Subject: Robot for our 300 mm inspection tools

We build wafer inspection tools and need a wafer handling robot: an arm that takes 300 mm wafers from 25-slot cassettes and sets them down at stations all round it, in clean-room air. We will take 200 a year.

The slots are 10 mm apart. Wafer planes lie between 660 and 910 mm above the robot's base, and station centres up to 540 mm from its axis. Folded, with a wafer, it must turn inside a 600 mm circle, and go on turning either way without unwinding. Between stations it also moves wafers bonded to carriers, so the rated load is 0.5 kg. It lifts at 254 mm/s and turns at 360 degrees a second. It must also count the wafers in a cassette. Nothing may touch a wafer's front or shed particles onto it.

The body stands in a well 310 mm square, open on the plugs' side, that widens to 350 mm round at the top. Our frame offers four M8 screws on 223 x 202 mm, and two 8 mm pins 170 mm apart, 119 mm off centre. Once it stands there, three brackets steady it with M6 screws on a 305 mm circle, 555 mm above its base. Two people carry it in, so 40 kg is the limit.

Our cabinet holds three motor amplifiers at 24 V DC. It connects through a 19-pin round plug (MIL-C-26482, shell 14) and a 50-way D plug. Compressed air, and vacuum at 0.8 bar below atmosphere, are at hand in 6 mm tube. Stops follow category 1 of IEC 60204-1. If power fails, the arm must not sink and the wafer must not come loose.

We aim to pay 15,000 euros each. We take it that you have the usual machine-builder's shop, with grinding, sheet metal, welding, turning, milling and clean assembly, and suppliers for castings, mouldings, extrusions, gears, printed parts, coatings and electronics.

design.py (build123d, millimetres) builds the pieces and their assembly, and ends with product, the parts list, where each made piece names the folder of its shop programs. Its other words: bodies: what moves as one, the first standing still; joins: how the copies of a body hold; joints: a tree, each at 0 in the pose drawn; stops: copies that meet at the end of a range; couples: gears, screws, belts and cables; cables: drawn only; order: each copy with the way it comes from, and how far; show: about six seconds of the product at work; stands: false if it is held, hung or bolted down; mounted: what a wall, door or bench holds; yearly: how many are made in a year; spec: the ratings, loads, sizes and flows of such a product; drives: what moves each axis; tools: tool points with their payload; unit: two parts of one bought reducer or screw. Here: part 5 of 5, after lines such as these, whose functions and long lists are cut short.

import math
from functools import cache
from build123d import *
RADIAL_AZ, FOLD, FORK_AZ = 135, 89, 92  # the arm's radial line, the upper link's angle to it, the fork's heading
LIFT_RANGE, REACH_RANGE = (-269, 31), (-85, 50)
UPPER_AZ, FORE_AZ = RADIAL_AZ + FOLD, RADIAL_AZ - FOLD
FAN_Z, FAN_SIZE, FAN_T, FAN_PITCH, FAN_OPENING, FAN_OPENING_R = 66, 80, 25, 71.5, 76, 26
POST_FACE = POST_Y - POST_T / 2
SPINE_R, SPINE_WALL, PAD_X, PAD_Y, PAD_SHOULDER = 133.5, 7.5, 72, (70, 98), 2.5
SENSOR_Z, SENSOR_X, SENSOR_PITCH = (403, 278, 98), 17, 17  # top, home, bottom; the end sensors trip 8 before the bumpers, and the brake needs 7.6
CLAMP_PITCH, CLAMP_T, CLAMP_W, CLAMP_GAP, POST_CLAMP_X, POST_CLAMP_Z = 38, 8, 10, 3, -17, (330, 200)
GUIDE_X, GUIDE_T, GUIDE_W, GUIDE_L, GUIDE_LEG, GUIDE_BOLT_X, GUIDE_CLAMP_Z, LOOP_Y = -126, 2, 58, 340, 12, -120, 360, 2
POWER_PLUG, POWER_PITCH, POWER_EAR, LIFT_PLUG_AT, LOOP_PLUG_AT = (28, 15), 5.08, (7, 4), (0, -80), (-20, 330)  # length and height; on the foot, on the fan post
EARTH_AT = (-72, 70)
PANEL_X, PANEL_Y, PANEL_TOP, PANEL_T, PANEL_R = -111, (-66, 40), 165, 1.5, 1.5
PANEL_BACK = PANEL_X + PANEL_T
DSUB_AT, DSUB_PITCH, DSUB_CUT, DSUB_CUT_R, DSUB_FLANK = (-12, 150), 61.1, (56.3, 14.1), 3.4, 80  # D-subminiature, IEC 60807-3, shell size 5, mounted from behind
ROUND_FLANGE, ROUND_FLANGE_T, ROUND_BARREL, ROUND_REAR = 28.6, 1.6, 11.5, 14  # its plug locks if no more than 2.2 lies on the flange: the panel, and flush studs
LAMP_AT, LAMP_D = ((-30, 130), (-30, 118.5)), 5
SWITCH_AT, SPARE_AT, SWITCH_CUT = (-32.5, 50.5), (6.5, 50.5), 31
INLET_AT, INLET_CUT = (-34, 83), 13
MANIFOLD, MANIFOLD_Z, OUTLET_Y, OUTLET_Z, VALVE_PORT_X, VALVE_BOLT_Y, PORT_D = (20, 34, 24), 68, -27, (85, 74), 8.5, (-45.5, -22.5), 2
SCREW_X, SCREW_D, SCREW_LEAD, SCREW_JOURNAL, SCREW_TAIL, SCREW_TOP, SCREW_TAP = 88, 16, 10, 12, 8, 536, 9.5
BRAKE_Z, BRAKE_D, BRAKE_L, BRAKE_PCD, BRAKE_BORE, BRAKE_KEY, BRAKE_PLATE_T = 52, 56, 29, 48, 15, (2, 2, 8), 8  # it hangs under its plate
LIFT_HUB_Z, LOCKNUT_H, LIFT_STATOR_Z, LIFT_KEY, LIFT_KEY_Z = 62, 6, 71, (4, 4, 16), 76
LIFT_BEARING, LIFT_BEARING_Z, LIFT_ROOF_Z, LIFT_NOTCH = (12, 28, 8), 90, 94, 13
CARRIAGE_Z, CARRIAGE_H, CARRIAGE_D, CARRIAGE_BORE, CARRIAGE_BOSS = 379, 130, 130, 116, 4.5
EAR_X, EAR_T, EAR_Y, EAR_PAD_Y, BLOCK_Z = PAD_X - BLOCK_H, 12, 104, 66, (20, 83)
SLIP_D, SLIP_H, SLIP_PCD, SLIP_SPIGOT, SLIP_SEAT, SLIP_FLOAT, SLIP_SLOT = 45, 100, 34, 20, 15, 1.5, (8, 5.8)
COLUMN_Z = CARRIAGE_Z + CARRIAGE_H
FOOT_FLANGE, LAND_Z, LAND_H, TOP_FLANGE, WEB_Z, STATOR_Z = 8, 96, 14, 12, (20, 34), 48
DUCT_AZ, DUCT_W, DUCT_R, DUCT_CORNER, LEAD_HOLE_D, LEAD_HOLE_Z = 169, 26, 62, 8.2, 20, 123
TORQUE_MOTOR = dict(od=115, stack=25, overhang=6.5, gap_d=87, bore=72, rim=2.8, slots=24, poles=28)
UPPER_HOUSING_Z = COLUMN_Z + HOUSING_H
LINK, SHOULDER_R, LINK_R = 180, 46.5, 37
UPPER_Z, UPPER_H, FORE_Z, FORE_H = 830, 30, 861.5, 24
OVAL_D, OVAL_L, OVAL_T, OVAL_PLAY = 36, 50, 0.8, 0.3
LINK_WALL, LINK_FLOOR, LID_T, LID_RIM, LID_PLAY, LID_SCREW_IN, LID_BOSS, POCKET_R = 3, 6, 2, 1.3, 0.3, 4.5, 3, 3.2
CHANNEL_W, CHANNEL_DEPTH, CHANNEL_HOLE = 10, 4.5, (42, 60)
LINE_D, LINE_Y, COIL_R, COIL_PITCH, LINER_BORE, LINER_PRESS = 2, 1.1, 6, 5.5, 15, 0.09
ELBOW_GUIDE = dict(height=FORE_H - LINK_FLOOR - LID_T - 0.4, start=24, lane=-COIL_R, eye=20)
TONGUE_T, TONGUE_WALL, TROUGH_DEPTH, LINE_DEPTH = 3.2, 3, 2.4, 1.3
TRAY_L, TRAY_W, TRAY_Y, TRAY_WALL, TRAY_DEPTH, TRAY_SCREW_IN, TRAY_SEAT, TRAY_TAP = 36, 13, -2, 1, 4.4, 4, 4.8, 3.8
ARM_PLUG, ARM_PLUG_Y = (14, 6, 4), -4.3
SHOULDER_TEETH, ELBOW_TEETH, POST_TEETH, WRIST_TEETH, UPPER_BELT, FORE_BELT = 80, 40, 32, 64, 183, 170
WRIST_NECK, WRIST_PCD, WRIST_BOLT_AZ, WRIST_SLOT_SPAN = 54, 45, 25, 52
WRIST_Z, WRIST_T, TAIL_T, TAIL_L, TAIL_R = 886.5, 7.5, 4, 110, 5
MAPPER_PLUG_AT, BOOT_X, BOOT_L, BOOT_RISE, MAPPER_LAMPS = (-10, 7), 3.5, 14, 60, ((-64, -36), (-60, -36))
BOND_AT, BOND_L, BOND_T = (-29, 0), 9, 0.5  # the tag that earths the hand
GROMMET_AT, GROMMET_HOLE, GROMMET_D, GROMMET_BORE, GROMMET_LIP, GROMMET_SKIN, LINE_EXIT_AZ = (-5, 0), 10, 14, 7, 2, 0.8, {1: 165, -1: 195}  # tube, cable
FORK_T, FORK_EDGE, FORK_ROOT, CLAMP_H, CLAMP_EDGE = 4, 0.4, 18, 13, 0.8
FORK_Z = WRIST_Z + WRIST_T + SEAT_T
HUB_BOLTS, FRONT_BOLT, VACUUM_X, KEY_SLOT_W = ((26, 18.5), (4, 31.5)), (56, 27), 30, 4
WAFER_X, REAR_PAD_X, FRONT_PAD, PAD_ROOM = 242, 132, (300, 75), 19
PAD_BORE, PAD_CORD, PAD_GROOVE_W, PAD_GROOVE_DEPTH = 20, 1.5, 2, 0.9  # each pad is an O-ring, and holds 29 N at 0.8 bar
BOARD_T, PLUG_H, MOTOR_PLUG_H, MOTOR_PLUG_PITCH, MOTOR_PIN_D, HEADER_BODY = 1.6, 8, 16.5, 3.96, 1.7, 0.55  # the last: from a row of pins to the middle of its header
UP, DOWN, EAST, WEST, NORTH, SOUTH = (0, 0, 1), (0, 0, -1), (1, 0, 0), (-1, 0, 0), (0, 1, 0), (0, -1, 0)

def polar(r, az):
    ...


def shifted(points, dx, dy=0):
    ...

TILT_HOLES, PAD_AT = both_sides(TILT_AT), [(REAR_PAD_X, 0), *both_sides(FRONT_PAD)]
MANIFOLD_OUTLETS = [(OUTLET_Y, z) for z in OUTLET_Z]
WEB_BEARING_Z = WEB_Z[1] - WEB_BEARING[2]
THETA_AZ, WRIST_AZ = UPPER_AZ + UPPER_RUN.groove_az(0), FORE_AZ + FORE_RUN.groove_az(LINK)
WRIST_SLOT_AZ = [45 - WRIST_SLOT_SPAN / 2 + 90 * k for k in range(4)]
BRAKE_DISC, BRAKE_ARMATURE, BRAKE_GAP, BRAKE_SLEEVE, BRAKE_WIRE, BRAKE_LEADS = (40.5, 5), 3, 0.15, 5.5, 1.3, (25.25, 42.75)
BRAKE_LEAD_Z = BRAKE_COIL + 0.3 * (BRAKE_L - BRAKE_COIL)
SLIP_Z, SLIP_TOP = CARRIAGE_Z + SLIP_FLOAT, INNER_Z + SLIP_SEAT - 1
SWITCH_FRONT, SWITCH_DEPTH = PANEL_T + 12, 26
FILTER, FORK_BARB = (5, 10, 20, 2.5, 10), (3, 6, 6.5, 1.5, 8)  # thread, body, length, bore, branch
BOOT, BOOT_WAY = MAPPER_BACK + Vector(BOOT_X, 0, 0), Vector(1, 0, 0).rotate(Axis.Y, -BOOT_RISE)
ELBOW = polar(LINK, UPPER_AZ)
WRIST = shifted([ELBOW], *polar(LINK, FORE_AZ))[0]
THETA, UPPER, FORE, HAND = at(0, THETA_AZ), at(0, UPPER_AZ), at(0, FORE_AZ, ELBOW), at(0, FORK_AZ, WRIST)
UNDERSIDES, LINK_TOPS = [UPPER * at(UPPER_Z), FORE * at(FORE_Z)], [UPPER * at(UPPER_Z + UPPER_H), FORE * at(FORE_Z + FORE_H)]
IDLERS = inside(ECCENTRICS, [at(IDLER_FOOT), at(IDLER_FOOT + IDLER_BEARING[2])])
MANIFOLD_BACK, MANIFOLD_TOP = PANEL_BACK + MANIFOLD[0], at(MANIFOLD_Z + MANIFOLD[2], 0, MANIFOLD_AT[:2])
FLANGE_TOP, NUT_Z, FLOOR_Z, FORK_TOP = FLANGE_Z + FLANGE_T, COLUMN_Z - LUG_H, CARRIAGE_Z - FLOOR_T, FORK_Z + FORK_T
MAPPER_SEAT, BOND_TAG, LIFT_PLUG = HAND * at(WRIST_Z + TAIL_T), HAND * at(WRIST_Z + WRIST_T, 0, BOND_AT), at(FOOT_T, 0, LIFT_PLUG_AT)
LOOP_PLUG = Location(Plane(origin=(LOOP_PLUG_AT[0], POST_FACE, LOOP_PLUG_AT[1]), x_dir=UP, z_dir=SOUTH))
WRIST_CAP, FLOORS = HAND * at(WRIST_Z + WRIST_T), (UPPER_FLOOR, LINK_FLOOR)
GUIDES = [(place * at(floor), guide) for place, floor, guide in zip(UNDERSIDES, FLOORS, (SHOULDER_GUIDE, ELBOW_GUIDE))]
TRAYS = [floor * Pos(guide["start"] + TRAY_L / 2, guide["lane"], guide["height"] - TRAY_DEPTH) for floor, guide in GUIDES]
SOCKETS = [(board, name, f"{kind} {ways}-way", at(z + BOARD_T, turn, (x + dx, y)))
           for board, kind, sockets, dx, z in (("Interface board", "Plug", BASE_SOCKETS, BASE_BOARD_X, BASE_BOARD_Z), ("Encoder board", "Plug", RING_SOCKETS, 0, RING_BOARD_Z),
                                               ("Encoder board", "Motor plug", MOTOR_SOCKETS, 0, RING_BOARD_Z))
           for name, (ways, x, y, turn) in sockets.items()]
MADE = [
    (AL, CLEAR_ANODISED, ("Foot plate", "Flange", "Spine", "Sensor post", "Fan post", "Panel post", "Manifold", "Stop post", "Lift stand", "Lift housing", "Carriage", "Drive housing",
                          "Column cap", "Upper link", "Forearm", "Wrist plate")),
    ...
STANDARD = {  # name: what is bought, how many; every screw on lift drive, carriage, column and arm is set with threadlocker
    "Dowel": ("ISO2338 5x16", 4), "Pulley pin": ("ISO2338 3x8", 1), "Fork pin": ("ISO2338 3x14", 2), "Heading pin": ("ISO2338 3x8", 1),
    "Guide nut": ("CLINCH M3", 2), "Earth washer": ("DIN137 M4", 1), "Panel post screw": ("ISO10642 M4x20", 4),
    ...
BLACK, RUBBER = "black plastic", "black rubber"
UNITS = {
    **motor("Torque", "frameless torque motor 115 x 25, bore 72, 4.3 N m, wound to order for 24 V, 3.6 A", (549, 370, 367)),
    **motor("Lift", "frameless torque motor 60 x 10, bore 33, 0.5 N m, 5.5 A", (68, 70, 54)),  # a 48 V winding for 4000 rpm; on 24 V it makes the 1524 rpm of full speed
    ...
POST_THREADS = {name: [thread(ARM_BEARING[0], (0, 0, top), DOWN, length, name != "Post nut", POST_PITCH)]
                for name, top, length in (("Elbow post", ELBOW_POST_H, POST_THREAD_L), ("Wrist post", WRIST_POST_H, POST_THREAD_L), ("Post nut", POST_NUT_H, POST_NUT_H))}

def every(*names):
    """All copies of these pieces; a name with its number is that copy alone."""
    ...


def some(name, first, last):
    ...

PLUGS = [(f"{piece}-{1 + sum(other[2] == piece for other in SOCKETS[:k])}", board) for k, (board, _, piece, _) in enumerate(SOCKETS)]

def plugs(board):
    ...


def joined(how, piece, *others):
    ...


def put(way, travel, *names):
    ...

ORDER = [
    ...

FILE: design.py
    # before work, the hand is turned anticlockwise until it stops on the heading pin, and clamped there; then the fork is levelled, at mid stroke with a wafer on it
    put(WEST, 150, "Window shell"), put(EAST, 150, "Back shell"), put(WEST, 150, "Band shell-2"), put(EAST, 150, "Band shell-1"),
    put(SOUTH, 15, *some("Cover screw", 1, 6)), put(NORTH, 15, *some("Cover screw", 7, 12)),
]

# ---------------------------------------------------------------- cables


def cable(d, finish, *way):
    """Straight runs with round corners; a name in the way is the body that holds the corners after it, and a fourth number a corner's radius."""
    corners = []
    for item in way:
        if isinstance(item, str):
            body = item
        else:
            x, y, z, r, *_ = *item, BEND * d
            corners.append((body, Vector(x, y, z), r))
    ways = [(b[1] - a[1]).normalized() for a, b in zip(corners, corners[1:])]
    through = [(*corners[0][:2], ways[0])]
    for (body, corner, r), come, go in zip(corners[1:], ways, ways[1:]):
        cut = r * math.tan(math.radians(come.get_angle(go)) / 2)
        through += [(body, corner - come * cut, come), (body, corner + go * cut, go)]
    through.append((*corners[-1][:2], ways[-1]))
    kept = [through[0]] + [b for a, b in zip(through, through[1:]) if (b[1] - a[1]).dot(b[2]) > 0.5]
    return {"d": d, "finish": finish, "through": [[body, [round(v, 2) for v in point], [round(v, 3) for v in heading]] for body, point, heading in kept]}


BEND, FLAT_T = 3.2, 2.4  # radius over diameter; thickness of the two flat cables
DUCT_X, GATE_Z, ARCH_X, ARCH_Z = -67.6, 503, -51, 493  # the motors' leads come down the column and in at the gate; the flat cables leave under them
LANE_X, HANG_X, POST_LANE = -(CARRIAGE_D + CLAMP_GAP) / 2, GUIDE_X + CLAMP_GAP / 2, CLAMP_GAP / 2 - POST_FACE  # under the clamps of carriage, guide and sensor post
POWER_Y, SIGNAL_Y, TUBE_Y = 9.5, -4.5, -12
LOOP_R, LOOP_Z, TURN_Z = (LANE_X - HANG_X) / 2, 310, 385  # 12 thicknesses; the bend rolls on the guide between 175 and 326; the turn over the guide's clamp
GREY, TUBING, EARTH, PAIR = "grey rubber", "#9fc4e8 plastic", "#6aa832 rubber", ((1, "red rubber"), (-1, RUBBER))
ROUND_BACK, DSUB_BACK = PANEL_BACK + ROUND_REAR, PANEL_BACK + 12
DROP_X, COIL_LEAD, WRIST_COIL_TOP, TUBE_LOOP = LINK - 56, 17, 890, (-16, 49, 18)  # the loop beside the clamp: x, y, radius
BARB_Z = FORK_Z + CLAMP_H + FORK_BARB[2] - FORK_BARB[1] / 2


def local(frame, *points):
    return [(*(frame * Pos(point[:3])).position, *point[3:]) for point in points]


def plug(board, name, rise, along=0):
    """The last two corners of a cable that drops into a board's plug."""
    piece, place = next((piece, place) for on, ref, piece, place in SOCKETS if (on, ref) == (f"{board} board", name))
    top = MOTOR_PLUG_H if piece.startswith("Motor") else PLUG_H
    return local(place, (along, 0, top + rise), (along, 0, top))


def power_plug(place, end, rise):
    """The last two corners of a cable that runs into one end of a power plug."""
    return local(place, *[(end * (POWER_PLUG[0] / 2 + x), 0, POWER_PLUG[1] / 2) for x in (rise, 0)])


def loop(x, y, arch_z, turn_z):
    """Out through the carriage's gate, round the rolling loop, up the guide, and off it toward one of the posts."""
    return ((x, y, arch_z), (LANE_X, y, arch_z), (LANE_X, y, LOOP_Z, LOOP_R), "frame", (HANG_X, y, LOOP_Z, LOOP_R), (HANG_X, y, turn_z),
            (-100, y + math.copysign(24, y), turn_z))


def motor_lead(z, y, name):
    """From a torque motor's windings out through its housing's wall, down the duct and in to its plug."""
    top, hole = z + STATOR_Z + TORQUE_MOTOR["stack"] + TORQUE_MOTOR["overhang"], z + LEAD_HOLE_Z + 2
    return ("column", (-48, y, top), (-48, y, top + 5), (-38.5, y, top + 24), (-38.5, y, hole), (DUCT_X, y, hole), (DUCT_X, y, GATE_Z), (-42, y, ARCH_Z - 1), (-42, y, 465),
            *plug("Encoder", name, 25))


def coil(k, side, high, leave_az, next_body):
    """From a link's tray down into its channel, then up the post: nine turns in the elbow, five in the wrist; they wind and unwind by 4 % as the joint turns."""
    lane, enter_az = side * LINE_Y, -math.degrees(math.asin(COIL_R / COIL_LEAD))
    tray_z, low = FLOORS[k] + GUIDES[k][1]["height"] - TRAY_DEPTH + ARM_PLUG[2] / 2, (OVAL_T + CHANNEL_DEPTH) / 2
    rise = high - UNDERSIDES[k].position.Z - low
    sweep = leave_az - enter_az + 360 * round(rise / COIL_PITCH - (leave_az - enter_az) / 360)
    count = round(sweep / 90)
    turns = [(*shifted([polar(COIL_R / math.cos(math.radians(sweep / count / 2)), enter_az - 90 + sweep * (n + 0.5) / count)], LINK)[0],
              low + rise * n / (count - 1) + side * LINE_D / 2) for n in range(count)]
    channel = [(x, y, low + side * LINE_D / 3) for x, y in ((DROP_X, lane), (LINK - COIL_LEAD, lane + LINE_Y))]
    return [*tray(k, side, 1)[::-1], *local(UNDERSIDES[k], (DROP_X - 14, lane, tray_z), (DROP_X, lane, tray_z), *channel, *turns[:count // 2]),
            next_body, *local(UNDERSIDES[k], *turns[count // 2:])]


def tray(k, side, end):
    """The last two corners of a line that runs into its plug or union."""
    return local(TRAYS[k], *[(end * (ARM_PLUG[0] / 2 + x), LINE_Y if side > 0 else ARM_PLUG_Y, ARM_PLUG[2] / 2) for x in (3 if end < 0 else 15, 0)])


def trough(k, side, start):
    """Along a guide, from a place over its eye to the tray."""
    floor, guide = GUIDES[k]
    return [*local(floor, *[(x, guide["lane"] + side * LINE_Y, guide["height"] - LINE_DEPTH) for x in (start, guide["start"] + 2.5)]), *tray(k, side, -1)]


def arm_lines(finish, side, *ending):
    """Three lengths that part at the trays: up the inner shaft; through the elbow; through the wrist."""
    elbow_top = FORE_Z + LINK_FLOOR + ELBOW_GUIDE["height"] - LINE_DEPTH - LINE_D / 2
    exit_at = polar(COIL_R, LINE_EXIT_AZ[side])
    rise = local(HAND, (*exit_at, WRIST_COIL_TOP + COIL_R + side * LINE_D / 2), (*exit_at, BARB_Z))  # straight up through the grommet
    return [cable(LINE_D, finish, "inner shaft", *local(UPPER, (0, side * LINE_Y, SLIP_TOP)), "upper link", *trough(0, side, 0)),
            cable(LINE_D, finish, "upper link", *coil(0, side, elbow_top, FORE_AZ - UPPER_AZ, "forearm"), *trough(1, side, COIL_R)),
            cable(LINE_D, finish, "forearm", *coil(1, side, WRIST_COIL_TOP, FORK_AZ - FORE_AZ + LINE_EXIT_AZ[side] + 90, "hand"), *rise, *ending)]


# Supply, all from the controller's cabinet.
#   Stop, category 1 of IEC 60204-1: the amplifiers ramp every axis down at peak torque (theta in 5 degrees when folded), on their bus capacitors
#     if the mains have failed; then the stop contactor cuts them and drops the brake, and its break contacts short the phases of theta and reach
#     the rated load then pulls 28 N and 1.3 N m at pads that grip with 87 N: it stays at a friction of 0.35, and FKM on silicon has 0.5 or more
#   Motor bus 24 V: three amplifiers, each with its own current limit, by the round socket (7.5 A a pin)
#     lift motor 5.5 A, 15.4 A peak, three pins a phase: cable 2, Lift plug, cable 1
#     theta and reach motors 3.6 A, 7.5 A peak: cable 6, Loop plug, flat cable 5, encoder board J7; theta J5, cable 3; reach J6, cable 4
#   Earth: round socket, cable 7, foot plate; and cables 6 and 5, the encoder board's earthed hole, carriage; J4, slip ring, cables 26 to 28, wire 29, hand
#   Logic 24 V, 1 A: by the D socket, cables 8 and 9, to the interface board and its fuse F1
#     brake 0.38 A, controller's brake output, J7, cable 10; fan 0.08 A, J6, wires 11 and 12; vacuum valve 0.04 A, transistor Q1, J8, wires 13 and 14
#     vacuum switch, J8, cable 15; top, home and bottom sensors, in one plug, J5, cables 16 to 18; lamps, J9, cables 19 and 20
#     mapping sensor 0.08 A: J3, flat cable 22, encoder board J1 and J4, cable 25, slip ring, cables 26 to 28
#   Encoders 5 V, 0.5 A: converter U1 on the interface board
#     lift, J4, cable 21; reach (upper head), cable 23, encoder board J2, 6 ways; theta (lower head), cable 24, J3, 7 ways; both by flat cable 22
#   Vacuum: inlet with check valve, restrictor, valve, filter, tube 30, rotary union, tubes 31 to 33, fork; tube 34 to the vacuum switch
#     the restrictor passes 1 L/min, so the switch reads -20 kPa with the fork empty and -80 with a wafer; it is set to -55, which a wafer reaches in 0.4 s
#     without current the valve is open and the wafer is held; current turns it to the vent and lets the wafer go
CABLES = [
    cable(4.5, RUBBER, "frame", (SCREW_X - 28.2, 0, LIFT_STATOR_Z - 2.5), (44, 0, LIFT_STATOR_Z - 2.5), (44, -28, 62), *power_plug(LIFT_PLUG, 1, 46)),
    cable(4.5, RUBBER, "frame", *power_plug(LIFT_PLUG, -1, 64)[::-1], (-78, 5, 17.5), (-78, 5, 81), (ROUND_BACK, 5, 81)),
    cable(4.5, RUBBER, *motor_lead(COLUMN_Z, 11, "J5")),
    cable(4.5, RUBBER, *motor_lead(UPPER_HOUSING_Z, 5.5, "J6")),
    cable(FLAT_T, RUBBER, "column", *plug("Encoder", "J7", 18)[::-1], (ARCH_X, POWER_Y, 465), *loop(ARCH_X, POWER_Y, ARCH_Z, TURN_Z), *power_plug(LOOP_PLUG, 1, 41)),
    cable(6, RUBBER, "frame", *power_plug(LOOP_PLUG, -1, 100)[::-1], (-70, 70, 165), (-76, 5, 135), (-76, 5, 90), (ROUND_BACK, 5, 90)),
    cable(2.5, EARTH, "frame", (ROUND_BACK, 11, 84), (-86, 11, 84), (-86, 11, 60), (EARTH_AT[0], 40, 30), (EARTH_AT[0], 40, 12), (EARTH_AT[0], EARTH_AT[1] - 14, 12)),
    cable(5, GREY, "frame", (DSUB_BACK, -16, DSUB_AT[1]), (-81, -16, DSUB_AT[1]), (-81, -16, 70), *plug("Interface", "J1", 18)),
    cable(5, GREY, "frame", (DSUB_BACK, -8, DSUB_AT[1]), (-81, -8, DSUB_AT[1]), (-81, -8, 72), *plug("Interface", "J2", 20)),
    cable(2.7, GREY, "frame", *[(x, 0, BRAKE_Z - BRAKE_LEAD_Z) for x in (SCREW_X - BRAKE_LEADS[1], 41)], *plug("Interface", "J7", 10)),
    *[cable(1.5, colour, "frame", (0.2 - FAN_SIZE / 2, 100 + pin, FAN_Z), (-50 - pin, 100 + pin, FAN_Z), (-50 - pin, 70, 50), *plug("Interface", "J6", 16, -pin)) for pin, colour in PAIR],
    *[cable(1.5, colour, "frame", (-96, pin - 33, 104), (pin - 86, pin - 33, 104), (pin - 76, pin - 48, 96), *plug("Interface", "J8", 44 + 1.5 * pin, 3 + pin)) for pin, colour in PAIR],
    cable(2.5, GREY, "frame", (PANEL_BACK + SWITCH_DEPTH, -43, 44), (-70, -43, 44), *plug("Interface", "J8", 16, -2)),
    *[cable(2, GREY, "frame", (SENSOR_X - SENSOR_PITCH / 2 - 4, POST_LANE, z), (x, POST_LANE, z), (x, POST_LANE, 50), *plug("Interface", "J5", 22, along))
      for z, x, along in zip(SENSOR_Z, (-9, -6.5, -4), (-6, 0, 6))],
    cable(2, GREY, "frame", (PANEL_BACK + 11, *LAMP_AT[0]), (-86, *LAMP_AT[0]), (-84, -46, 104), (-58, -44, 92), *plug("Interface", "J9", 50, -2)),
    cable(2, GREY, "frame", (PANEL_BACK + 11, *LAMP_AT[1]), (-90, *LAMP_AT[1]), (-82, -41, 102), (-58, -38, 98), *plug("Interface", "J9", 60, 2)),
    cable(3, GREY, "frame", (SCREW_X - 18.3, -8, 13), (42, -8, 13), (42, -8, 49.6), *plug("Interface", "J4", 22)),
    cable(FLAT_T, GREY, "column", *plug("Encoder", "J1", 25)[::-1], (ARCH_X, SIGNAL_Y, 465), *loop(ARCH_X, SIGNAL_Y, ARCH_Z, TURN_Z),
          (-18, POST_LANE, TURN_Z), (-18, POST_LANE, 75), *plug("Interface", "J3", 26)),
    cable(3.5, GREY, "column", (-44, 10, 674), (-44, 10, 666), (-43.5, 16.5, 648), (-43.5, 16.5, 630), (-66, 16.5, 630), (-66, 16.5, GATE_Z - 1), (-33, 16.5, 496), *plug("Encoder", "J2", 75)),
    cable(3.5, GREY, "column", (43, -8.5, 519), (43, -8.5, 445), (20, -35, 420), *plug("Encoder", "J3", 25.4)),
    cable(3, GREY, "column", (-SLIP_D / 2, 0, 420), *plug("Encoder", "J4", 25.4)),
    *arm_lines(RUBBER, -1, *local(MAPPER_SEAT, *[tuple(BOOT + BOOT_WAY * (BOOT_L + rise)) for rise in (7, 0)])),
    cable(1, EARTH, "hand", *local(BOND_TAG, (-6, -7, 3.5), (-6, BOND_L + 5, 3.5), (0, BOND_L + 5, 1), (0, BOND_L, 1))),
    cable(3, TUBING, "column", (*polar(SLIP_D / 2, 196), 450), (-42, TUBE_Y, 450), *loop(-42, TUBE_Y, ARCH_Z + 2, TURN_Z + 7),
          (-29, POST_LANE, TURN_Z + 7), (-29, POST_LANE, 150), (-74.5, OUTLET_Y, 130), (-74.5, OUTLET_Y, OUTLET_Z[0] + FILTER[4])),
    *arm_lines(TUBING, 1, *local(HAND, *[(x, TUBE_LOOP[1], BARB_Z, TUBE_LOOP[2]) for x in (TUBE_LOOP[0], VACUUM_X)], (VACUUM_X, FORK_BARB[4], BARB_Z))),
    cable(3, TUBING, "frame", (MANIFOLD_BACK + 8, *MANIFOLD_OUTLETS[1]), (-70, *MANIFOLD_OUTLETS[1]), (-70, *SWITCH_AT), (PANEL_BACK + SWITCH_DEPTH, *SWITCH_AT)),
]

# ---------------------------------------------------------------- product


def hinge(name, on, moves, place, **more):
    return {"name": name, "type": "hinge", "on": on, "moves": moves, "at": list(place), "axis": list(UP), **more}


FORK_SET = RADIAL_AZ - FORK_AZ  # turns the fork onto the radial line
SLOT_START = (WRIST_AZ + WRIST_BOLT_AZ - FORK_AZ) % 90 - WRIST_SLOT_AZ[0]

product = {
    "name": "Wafer handling robot",
    "yearly": 200,
    "pieces": {
        **{name: {"folder": name.lower().replace(" ", "_"), "material": material, "finish": finish, **({"threads": POST_THREADS[name]} if name in POST_THREADS else {})}
           for material, finish, names in MADE for name in names},
        **{name: {"bought": bought, **({"finish": "stainless steel"} if bought.startswith(("ISO", "STUD")) else {})} for name, (bought, _) in STANDARD.items()},
        **UNITS,
    },
    "bodies": {
        "frame": every("Foot plate"),
        "lift screw": every("Ball screw", "Lift hub", "Lift rotor", "Lift key", "Lift locknut", *some("Lift bearing inner", 1, 2), "Brake key", "Brake hub", "Brake disc", "Brake spacer",
                            "Lift encoder disc", "Tail washer", "Tail screw"),
        "column": every("Carriage", "Rail block", "Block screw", "Ball nut", "Ball nut screw", *some("Bumper", 3, 4), "Flag", "Flag screw", "Cable clamp-4", *some("Cable clamp screw", 7, 8),
                        "Carriage floor", "Floor screw", "Floor standoff", "Encoder board", "Encoder board screw", *plugs("Encoder board"), "Slip ring body", "Slip ring screw",
                        "Drive housing", "Housing screw", *[f"{name}-{k}" for name in ("Torque stator", "Torque windings", "Web bearing outer", "Encoder head") for k in (1, 2)],
                        "Encoder head screw", "Column cap", "Cap screw", "Cap bearing outer", "Sleeve half", "Sleeve screw"),
        "inner shaft": every("Inner shaft", "Inner hub", "Inner key", "Torque rotor-1", "Wave spring-1", "Web bearing inner-1", "Encoder ring-1", *some("Encoder ring screw", 1, 4),
                             "Slip ring rotor", "Slip ring set screw", "Shoulder bearing inner", "Pulley pin", "Shoulder pulley", "Shoulder pulley screw"),
        "upper link": every("Upper link", "Outer shaft", "Torque rotor-2", "Wave spring-2", "Web bearing inner-2", "Encoder ring-2", *some("Encoder ring screw", 5, 8), "Cap bearing inner",
                            "Shoulder bearing outer", "Link screw", "Stop pin", "Upper belt", "Elbow post", "Elbow liner", *some("Joint post screw", 1, 4), "Oval cover-1",
                            *some("Arm bearing inner", 1, 2), "Elbow spacer",
                            *some("Eccentric", 1, 2), *some("Eccentric screw", 1, 2), *some("Idler inner", 1, 4), "Upper link cover", "Upper cover screw", "Elbow cover", "Elbow cover screw",
                            "Post pulley", "Post key", "Post nut-1", "Shoulder guide", *some("Tray screw", 1, 2), "Arm plug-1", "Tube union-1"),
        "right idler": some("Idler outer", 1, 2),
        "left idler": some("Idler outer", 3, 4),
        "forearm": every("Forearm", "Elbow hub", *some("Arm bearing outer", 1, 2), "Forearm screw", "Forearm belt", "Wrist post", "Wrist liner", *some("Joint post screw", 5, 8), "Oval cover-2",
                         *some("Arm bearing inner", 3, 4), "Wrist spacer", "Post nut-2", "Eccentric-3", "Eccentric screw-3", *some("Idler inner", 5, 6),
                         "Forearm cover", "Forearm cover screw", "Wrist cover", "Wrist cover screw", "Elbow guide", *some("Tray screw", 3, 4), "Arm plug-2", "Tube union-2"),
        "forearm idler": some("Idler outer", 5, 6),
        "wrist": every("Wrist pulley", *some("Arm bearing outer", 3, 4), "Heading pin", "Wrist screw"),
        "hand": every("Wrist plate", "Mapping sensor", "Mapping sensor lenses", "Mapping sensor plug", "Mapping sensor screw", "Bond tag", "Bond screw", "Fork pin", "Wrist cap", "Grommet",
                      "Fork seat", "Tilt screw", "Fork", "Fork lid", "Wafer pad", "Tip guard", "Guard screw", "O-ring", "Fork clamp", "Hand screw", "Fork screw", "Fork barb"),
    },
    "joins": [
        *joined("press", "Spine-1", "Dowel"), *joined("press", "Upper link-1", "Stop pin"), *joined("press", "Inner shaft-1", "Pulley pin"), *joined("press", "Cable guide-1", "Guide nut"),
        *joined("press", "Connector panel-1", "Manifold stud", "Socket stud"), *joined("snap", "Connector panel-1", "Vacuum switch", "Lamp"), *joined("glue", "Connector panel-1", "Blanking plate"),
        *joined("press", "Carriage floor-1", "Floor standoff"), *[[plug, f"{board}-1", "solder"] for plug, board in PLUGS],  # only the header is soldered; its plug pulls off
        *joined("glue", "Lift housing-1", "Lift stator"), *joined("glue", "Lift hub-1", "Lift rotor"),
        *[join for k, shaft in ((1, "Inner hub-1"), (2, "Outer shaft-1")) for join in (
            [f"Torque stator-{k}", f"Drive housing-{k}", "glue"], [f"Torque rotor-{k}", shaft, "glue"], [f"Web bearing outer-{k}", f"Drive housing-{k}", "glue"])],
        *joined("glue", "Column cap-1", "Cap bearing outer"), *joined("press", "Outer shaft-1", "Cap bearing inner"),
        *joined("press", "Inner shaft-1", "Inner hub"), *joined("press", "Elbow post-1", "Elbow liner"), *joined("press", "Wrist post-1", "Wrist liner"),
        *joined("glue", "Elbow hub-1", *some("Arm bearing outer", 1, 2)), *joined("glue", "Wrist pulley-1", *some("Arm bearing outer", 3, 4)),  # retaining compound, cured under the preload
        *[join for k in (1, 2, 3) for join in joined("press", f"Eccentric-{k}", *some("Idler inner", 2 * k - 1, 2 * k))],
        *joined("glue", "Upper link-1", "Oval cover-1"), *joined("glue", "Forearm-1", "Oval cover-2"),  # adhesive film, which peels off for service
        *joined("glue", "Shoulder guide-1", "Arm plug-1", "Tube union-1"), *joined("glue", "Elbow guide-1", "Arm plug-2", "Tube union-2"),  # the fixed half of each
        *joined("press", "Wrist pulley-1", "Heading pin"), *joined("press", "Wrist plate-1", "Fork pin", "Wrist cap"), *joined("snap", "Wrist cap-1", "Grommet"),
        *joined("glue", "Fork-1", "Fork lid"), *joined("glue", "Fork lid-1", "Wafer pad"),  # silver-filled epoxy on bare metal, which drains the wafer's charge
    ],
    "joints": [
        {"name": "lift", "type": "slide", "on": "frame", "moves": "column", "at": [PAD_X, 0, CARRIAGE_Z + sum(BLOCK_Z) / 2], "axis": list(UP), "range": list(LIFT_RANGE)},  # bumper to bumper
        hinge("lift screw", "frame", "lift screw", (SCREW_X, 0, LIFT_BEARING_Z + LIFT_BEARING[2])),
        hinge("theta", "column", "inner shaft", (0, 0, COLUMN_Z + WEB_BEARING_Z)),
        # the outer shaft's bearings and its motor's stator sit in the column; reach is the angle between the two shafts
        hinge("reach", "inner shaft", "upper link", (0, 0, UPPER_Z), range=list(REACH_RANGE)),
        hinge("elbow", "upper link", "forearm", (*ELBOW, FORE_Z), range=[-2 * angle for angle in REACH_RANGE[::-1]]),
        hinge("wrist", "forearm", "wrist", (*WRIST, WRIST_Z), range=list(REACH_RANGE)),
        hinge("right idler", "upper link", "right idler", IDLERS[1].position),
        hinge("left idler", "upper link", "left idler", IDLERS[3].position),
        hinge("forearm idler", "forearm", "forearm idler", IDLERS[5].position),
        hinge("fork heading", "wrist", "hand", (*WRIST, WRIST_Z), range=[round(SLOT_START - WRIST_SLOT_SPAN, 1), FORK_SET], holds_by=["Wrist screw-1", "Wrist plate-1"]),
    ],
    "stops": [*[{"joint": "lift", "at": end, "between": pair} for end, pair in zip(LIFT_RANGE, (["Carriage-1", "Bumper-1"], ["Bumper-3", "Flange-1"]))],
              {"joint": "fork heading", "at": FORK_SET, "between": ["Wrist plate-1", "Heading pin-1"]}],

    "couples": [
        # the motor turns the screw, and the screw drives the lift
        {"follows": "lift screw", "drive": "lift", "ratio": -360 / SCREW_LEAD, "between": ["Ball screw-1", "Ball nut-1"], "unit": True},
        {"follows": "elbow", "drive": "reach", "ratio": -SHOULDER_TEETH / ELBOW_TEETH, "between": ["Elbow hub-1", "Shoulder pulley-1"], "belt": "Upper belt-1"},
        {"follows": "wrist", "drive": "elbow", "ratio": -POST_TEETH / WRIST_TEETH, "between": ["Wrist pulley-1", "Post pulley-1"], "belt": "Forearm belt-1"},
        {"follows": "right idler", "drive": "elbow", "between": ["Idler outer-1", "Elbow hub-1"], "belt": "Upper belt-1", "crossed": True},
        {"follows": "left idler", "drive": "elbow", "between": ["Idler outer-3", "Elbow hub-1"], "belt": "Upper belt-1", "crossed": True},
        {"follows": "forearm idler", "drive": "wrist", "between": ["Idler outer-5", "Wrist pulley-1"], "belt": "Forearm belt-1", "crossed": True},
    ],
    "drives": [
        {"joint": "lift", "by": ["Lift stator-1", "Lift rotor-1"], "rated": 280, "peak": 790, "speed": 254, "brake": True},
        {"joint": "theta", "by": ["Torque stator-1", "Torque rotor-1"], "rated": 4.3, "peak": 9, "speed": 360},
        {"joint": "reach", "by": ["Torque stator-2", "Torque rotor-2"], "rated": 4.3, "peak": 9, "speed": 360, "with": "theta"},
    ],
    "tools": [{"on": "Fork-1", "at": list((HAND * Pos(WAFER_X, 0, FORK_TOP)).position), "payload_kg": 0.5}],
    "cables": CABLES,
    "order": ORDER,
    "show": [
        {"move": {"fork heading": FORK_SET}, "seconds": 0.4},
        {"move": {"lift": -220, "theta": 135}, "seconds": 1},
        {"move": {"reach": -78}, "seconds": 0.8},
        {"move": {"lift": -208}, "seconds": 0.3},
        {"move": {"reach": 25}, "seconds": 0.8},
        {"move": {"lift": 12, "theta": 225}, "seconds": 1},
        {"move": {"reach": -78}, "seconds": 0.8},
        {"move": {"lift": 0}, "seconds": 0.3},
        {"move": {"reach": 0}, "seconds": 0.7},
    ],
    "stands": False,
    "mounted": ["Foot plate-1"],
    "spec": {
        "grams": 33000,
        "volts": 24,
        "flows": [  # a vacuum of 0.8 bar draws this air from each pad to the barb, and from the filter to the inlet; nothing is under pressure
            *[{"of": "air", "bar": 0.8, "in": list((HAND * Pos(*pad, FORK_TOP + (PAD_CORD - PAD_GROOVE_DEPTH) / 2)).position),
               "out": list((HAND * Pos(VACUUM_X, FORK_BARB[4] - 1, BARB_Z)).position)} for pad in PAD_AT],
            {"of": "air", "bar": 0.8, "in": [MANIFOLD_BACK + FILTER[2] - FILTER[1] / 2, OUTLET_Y, OUTLET_Z[0] + FILTER[4] - 1], "out": [PANEL_X - 8, *INLET_AT]}],
    },
}
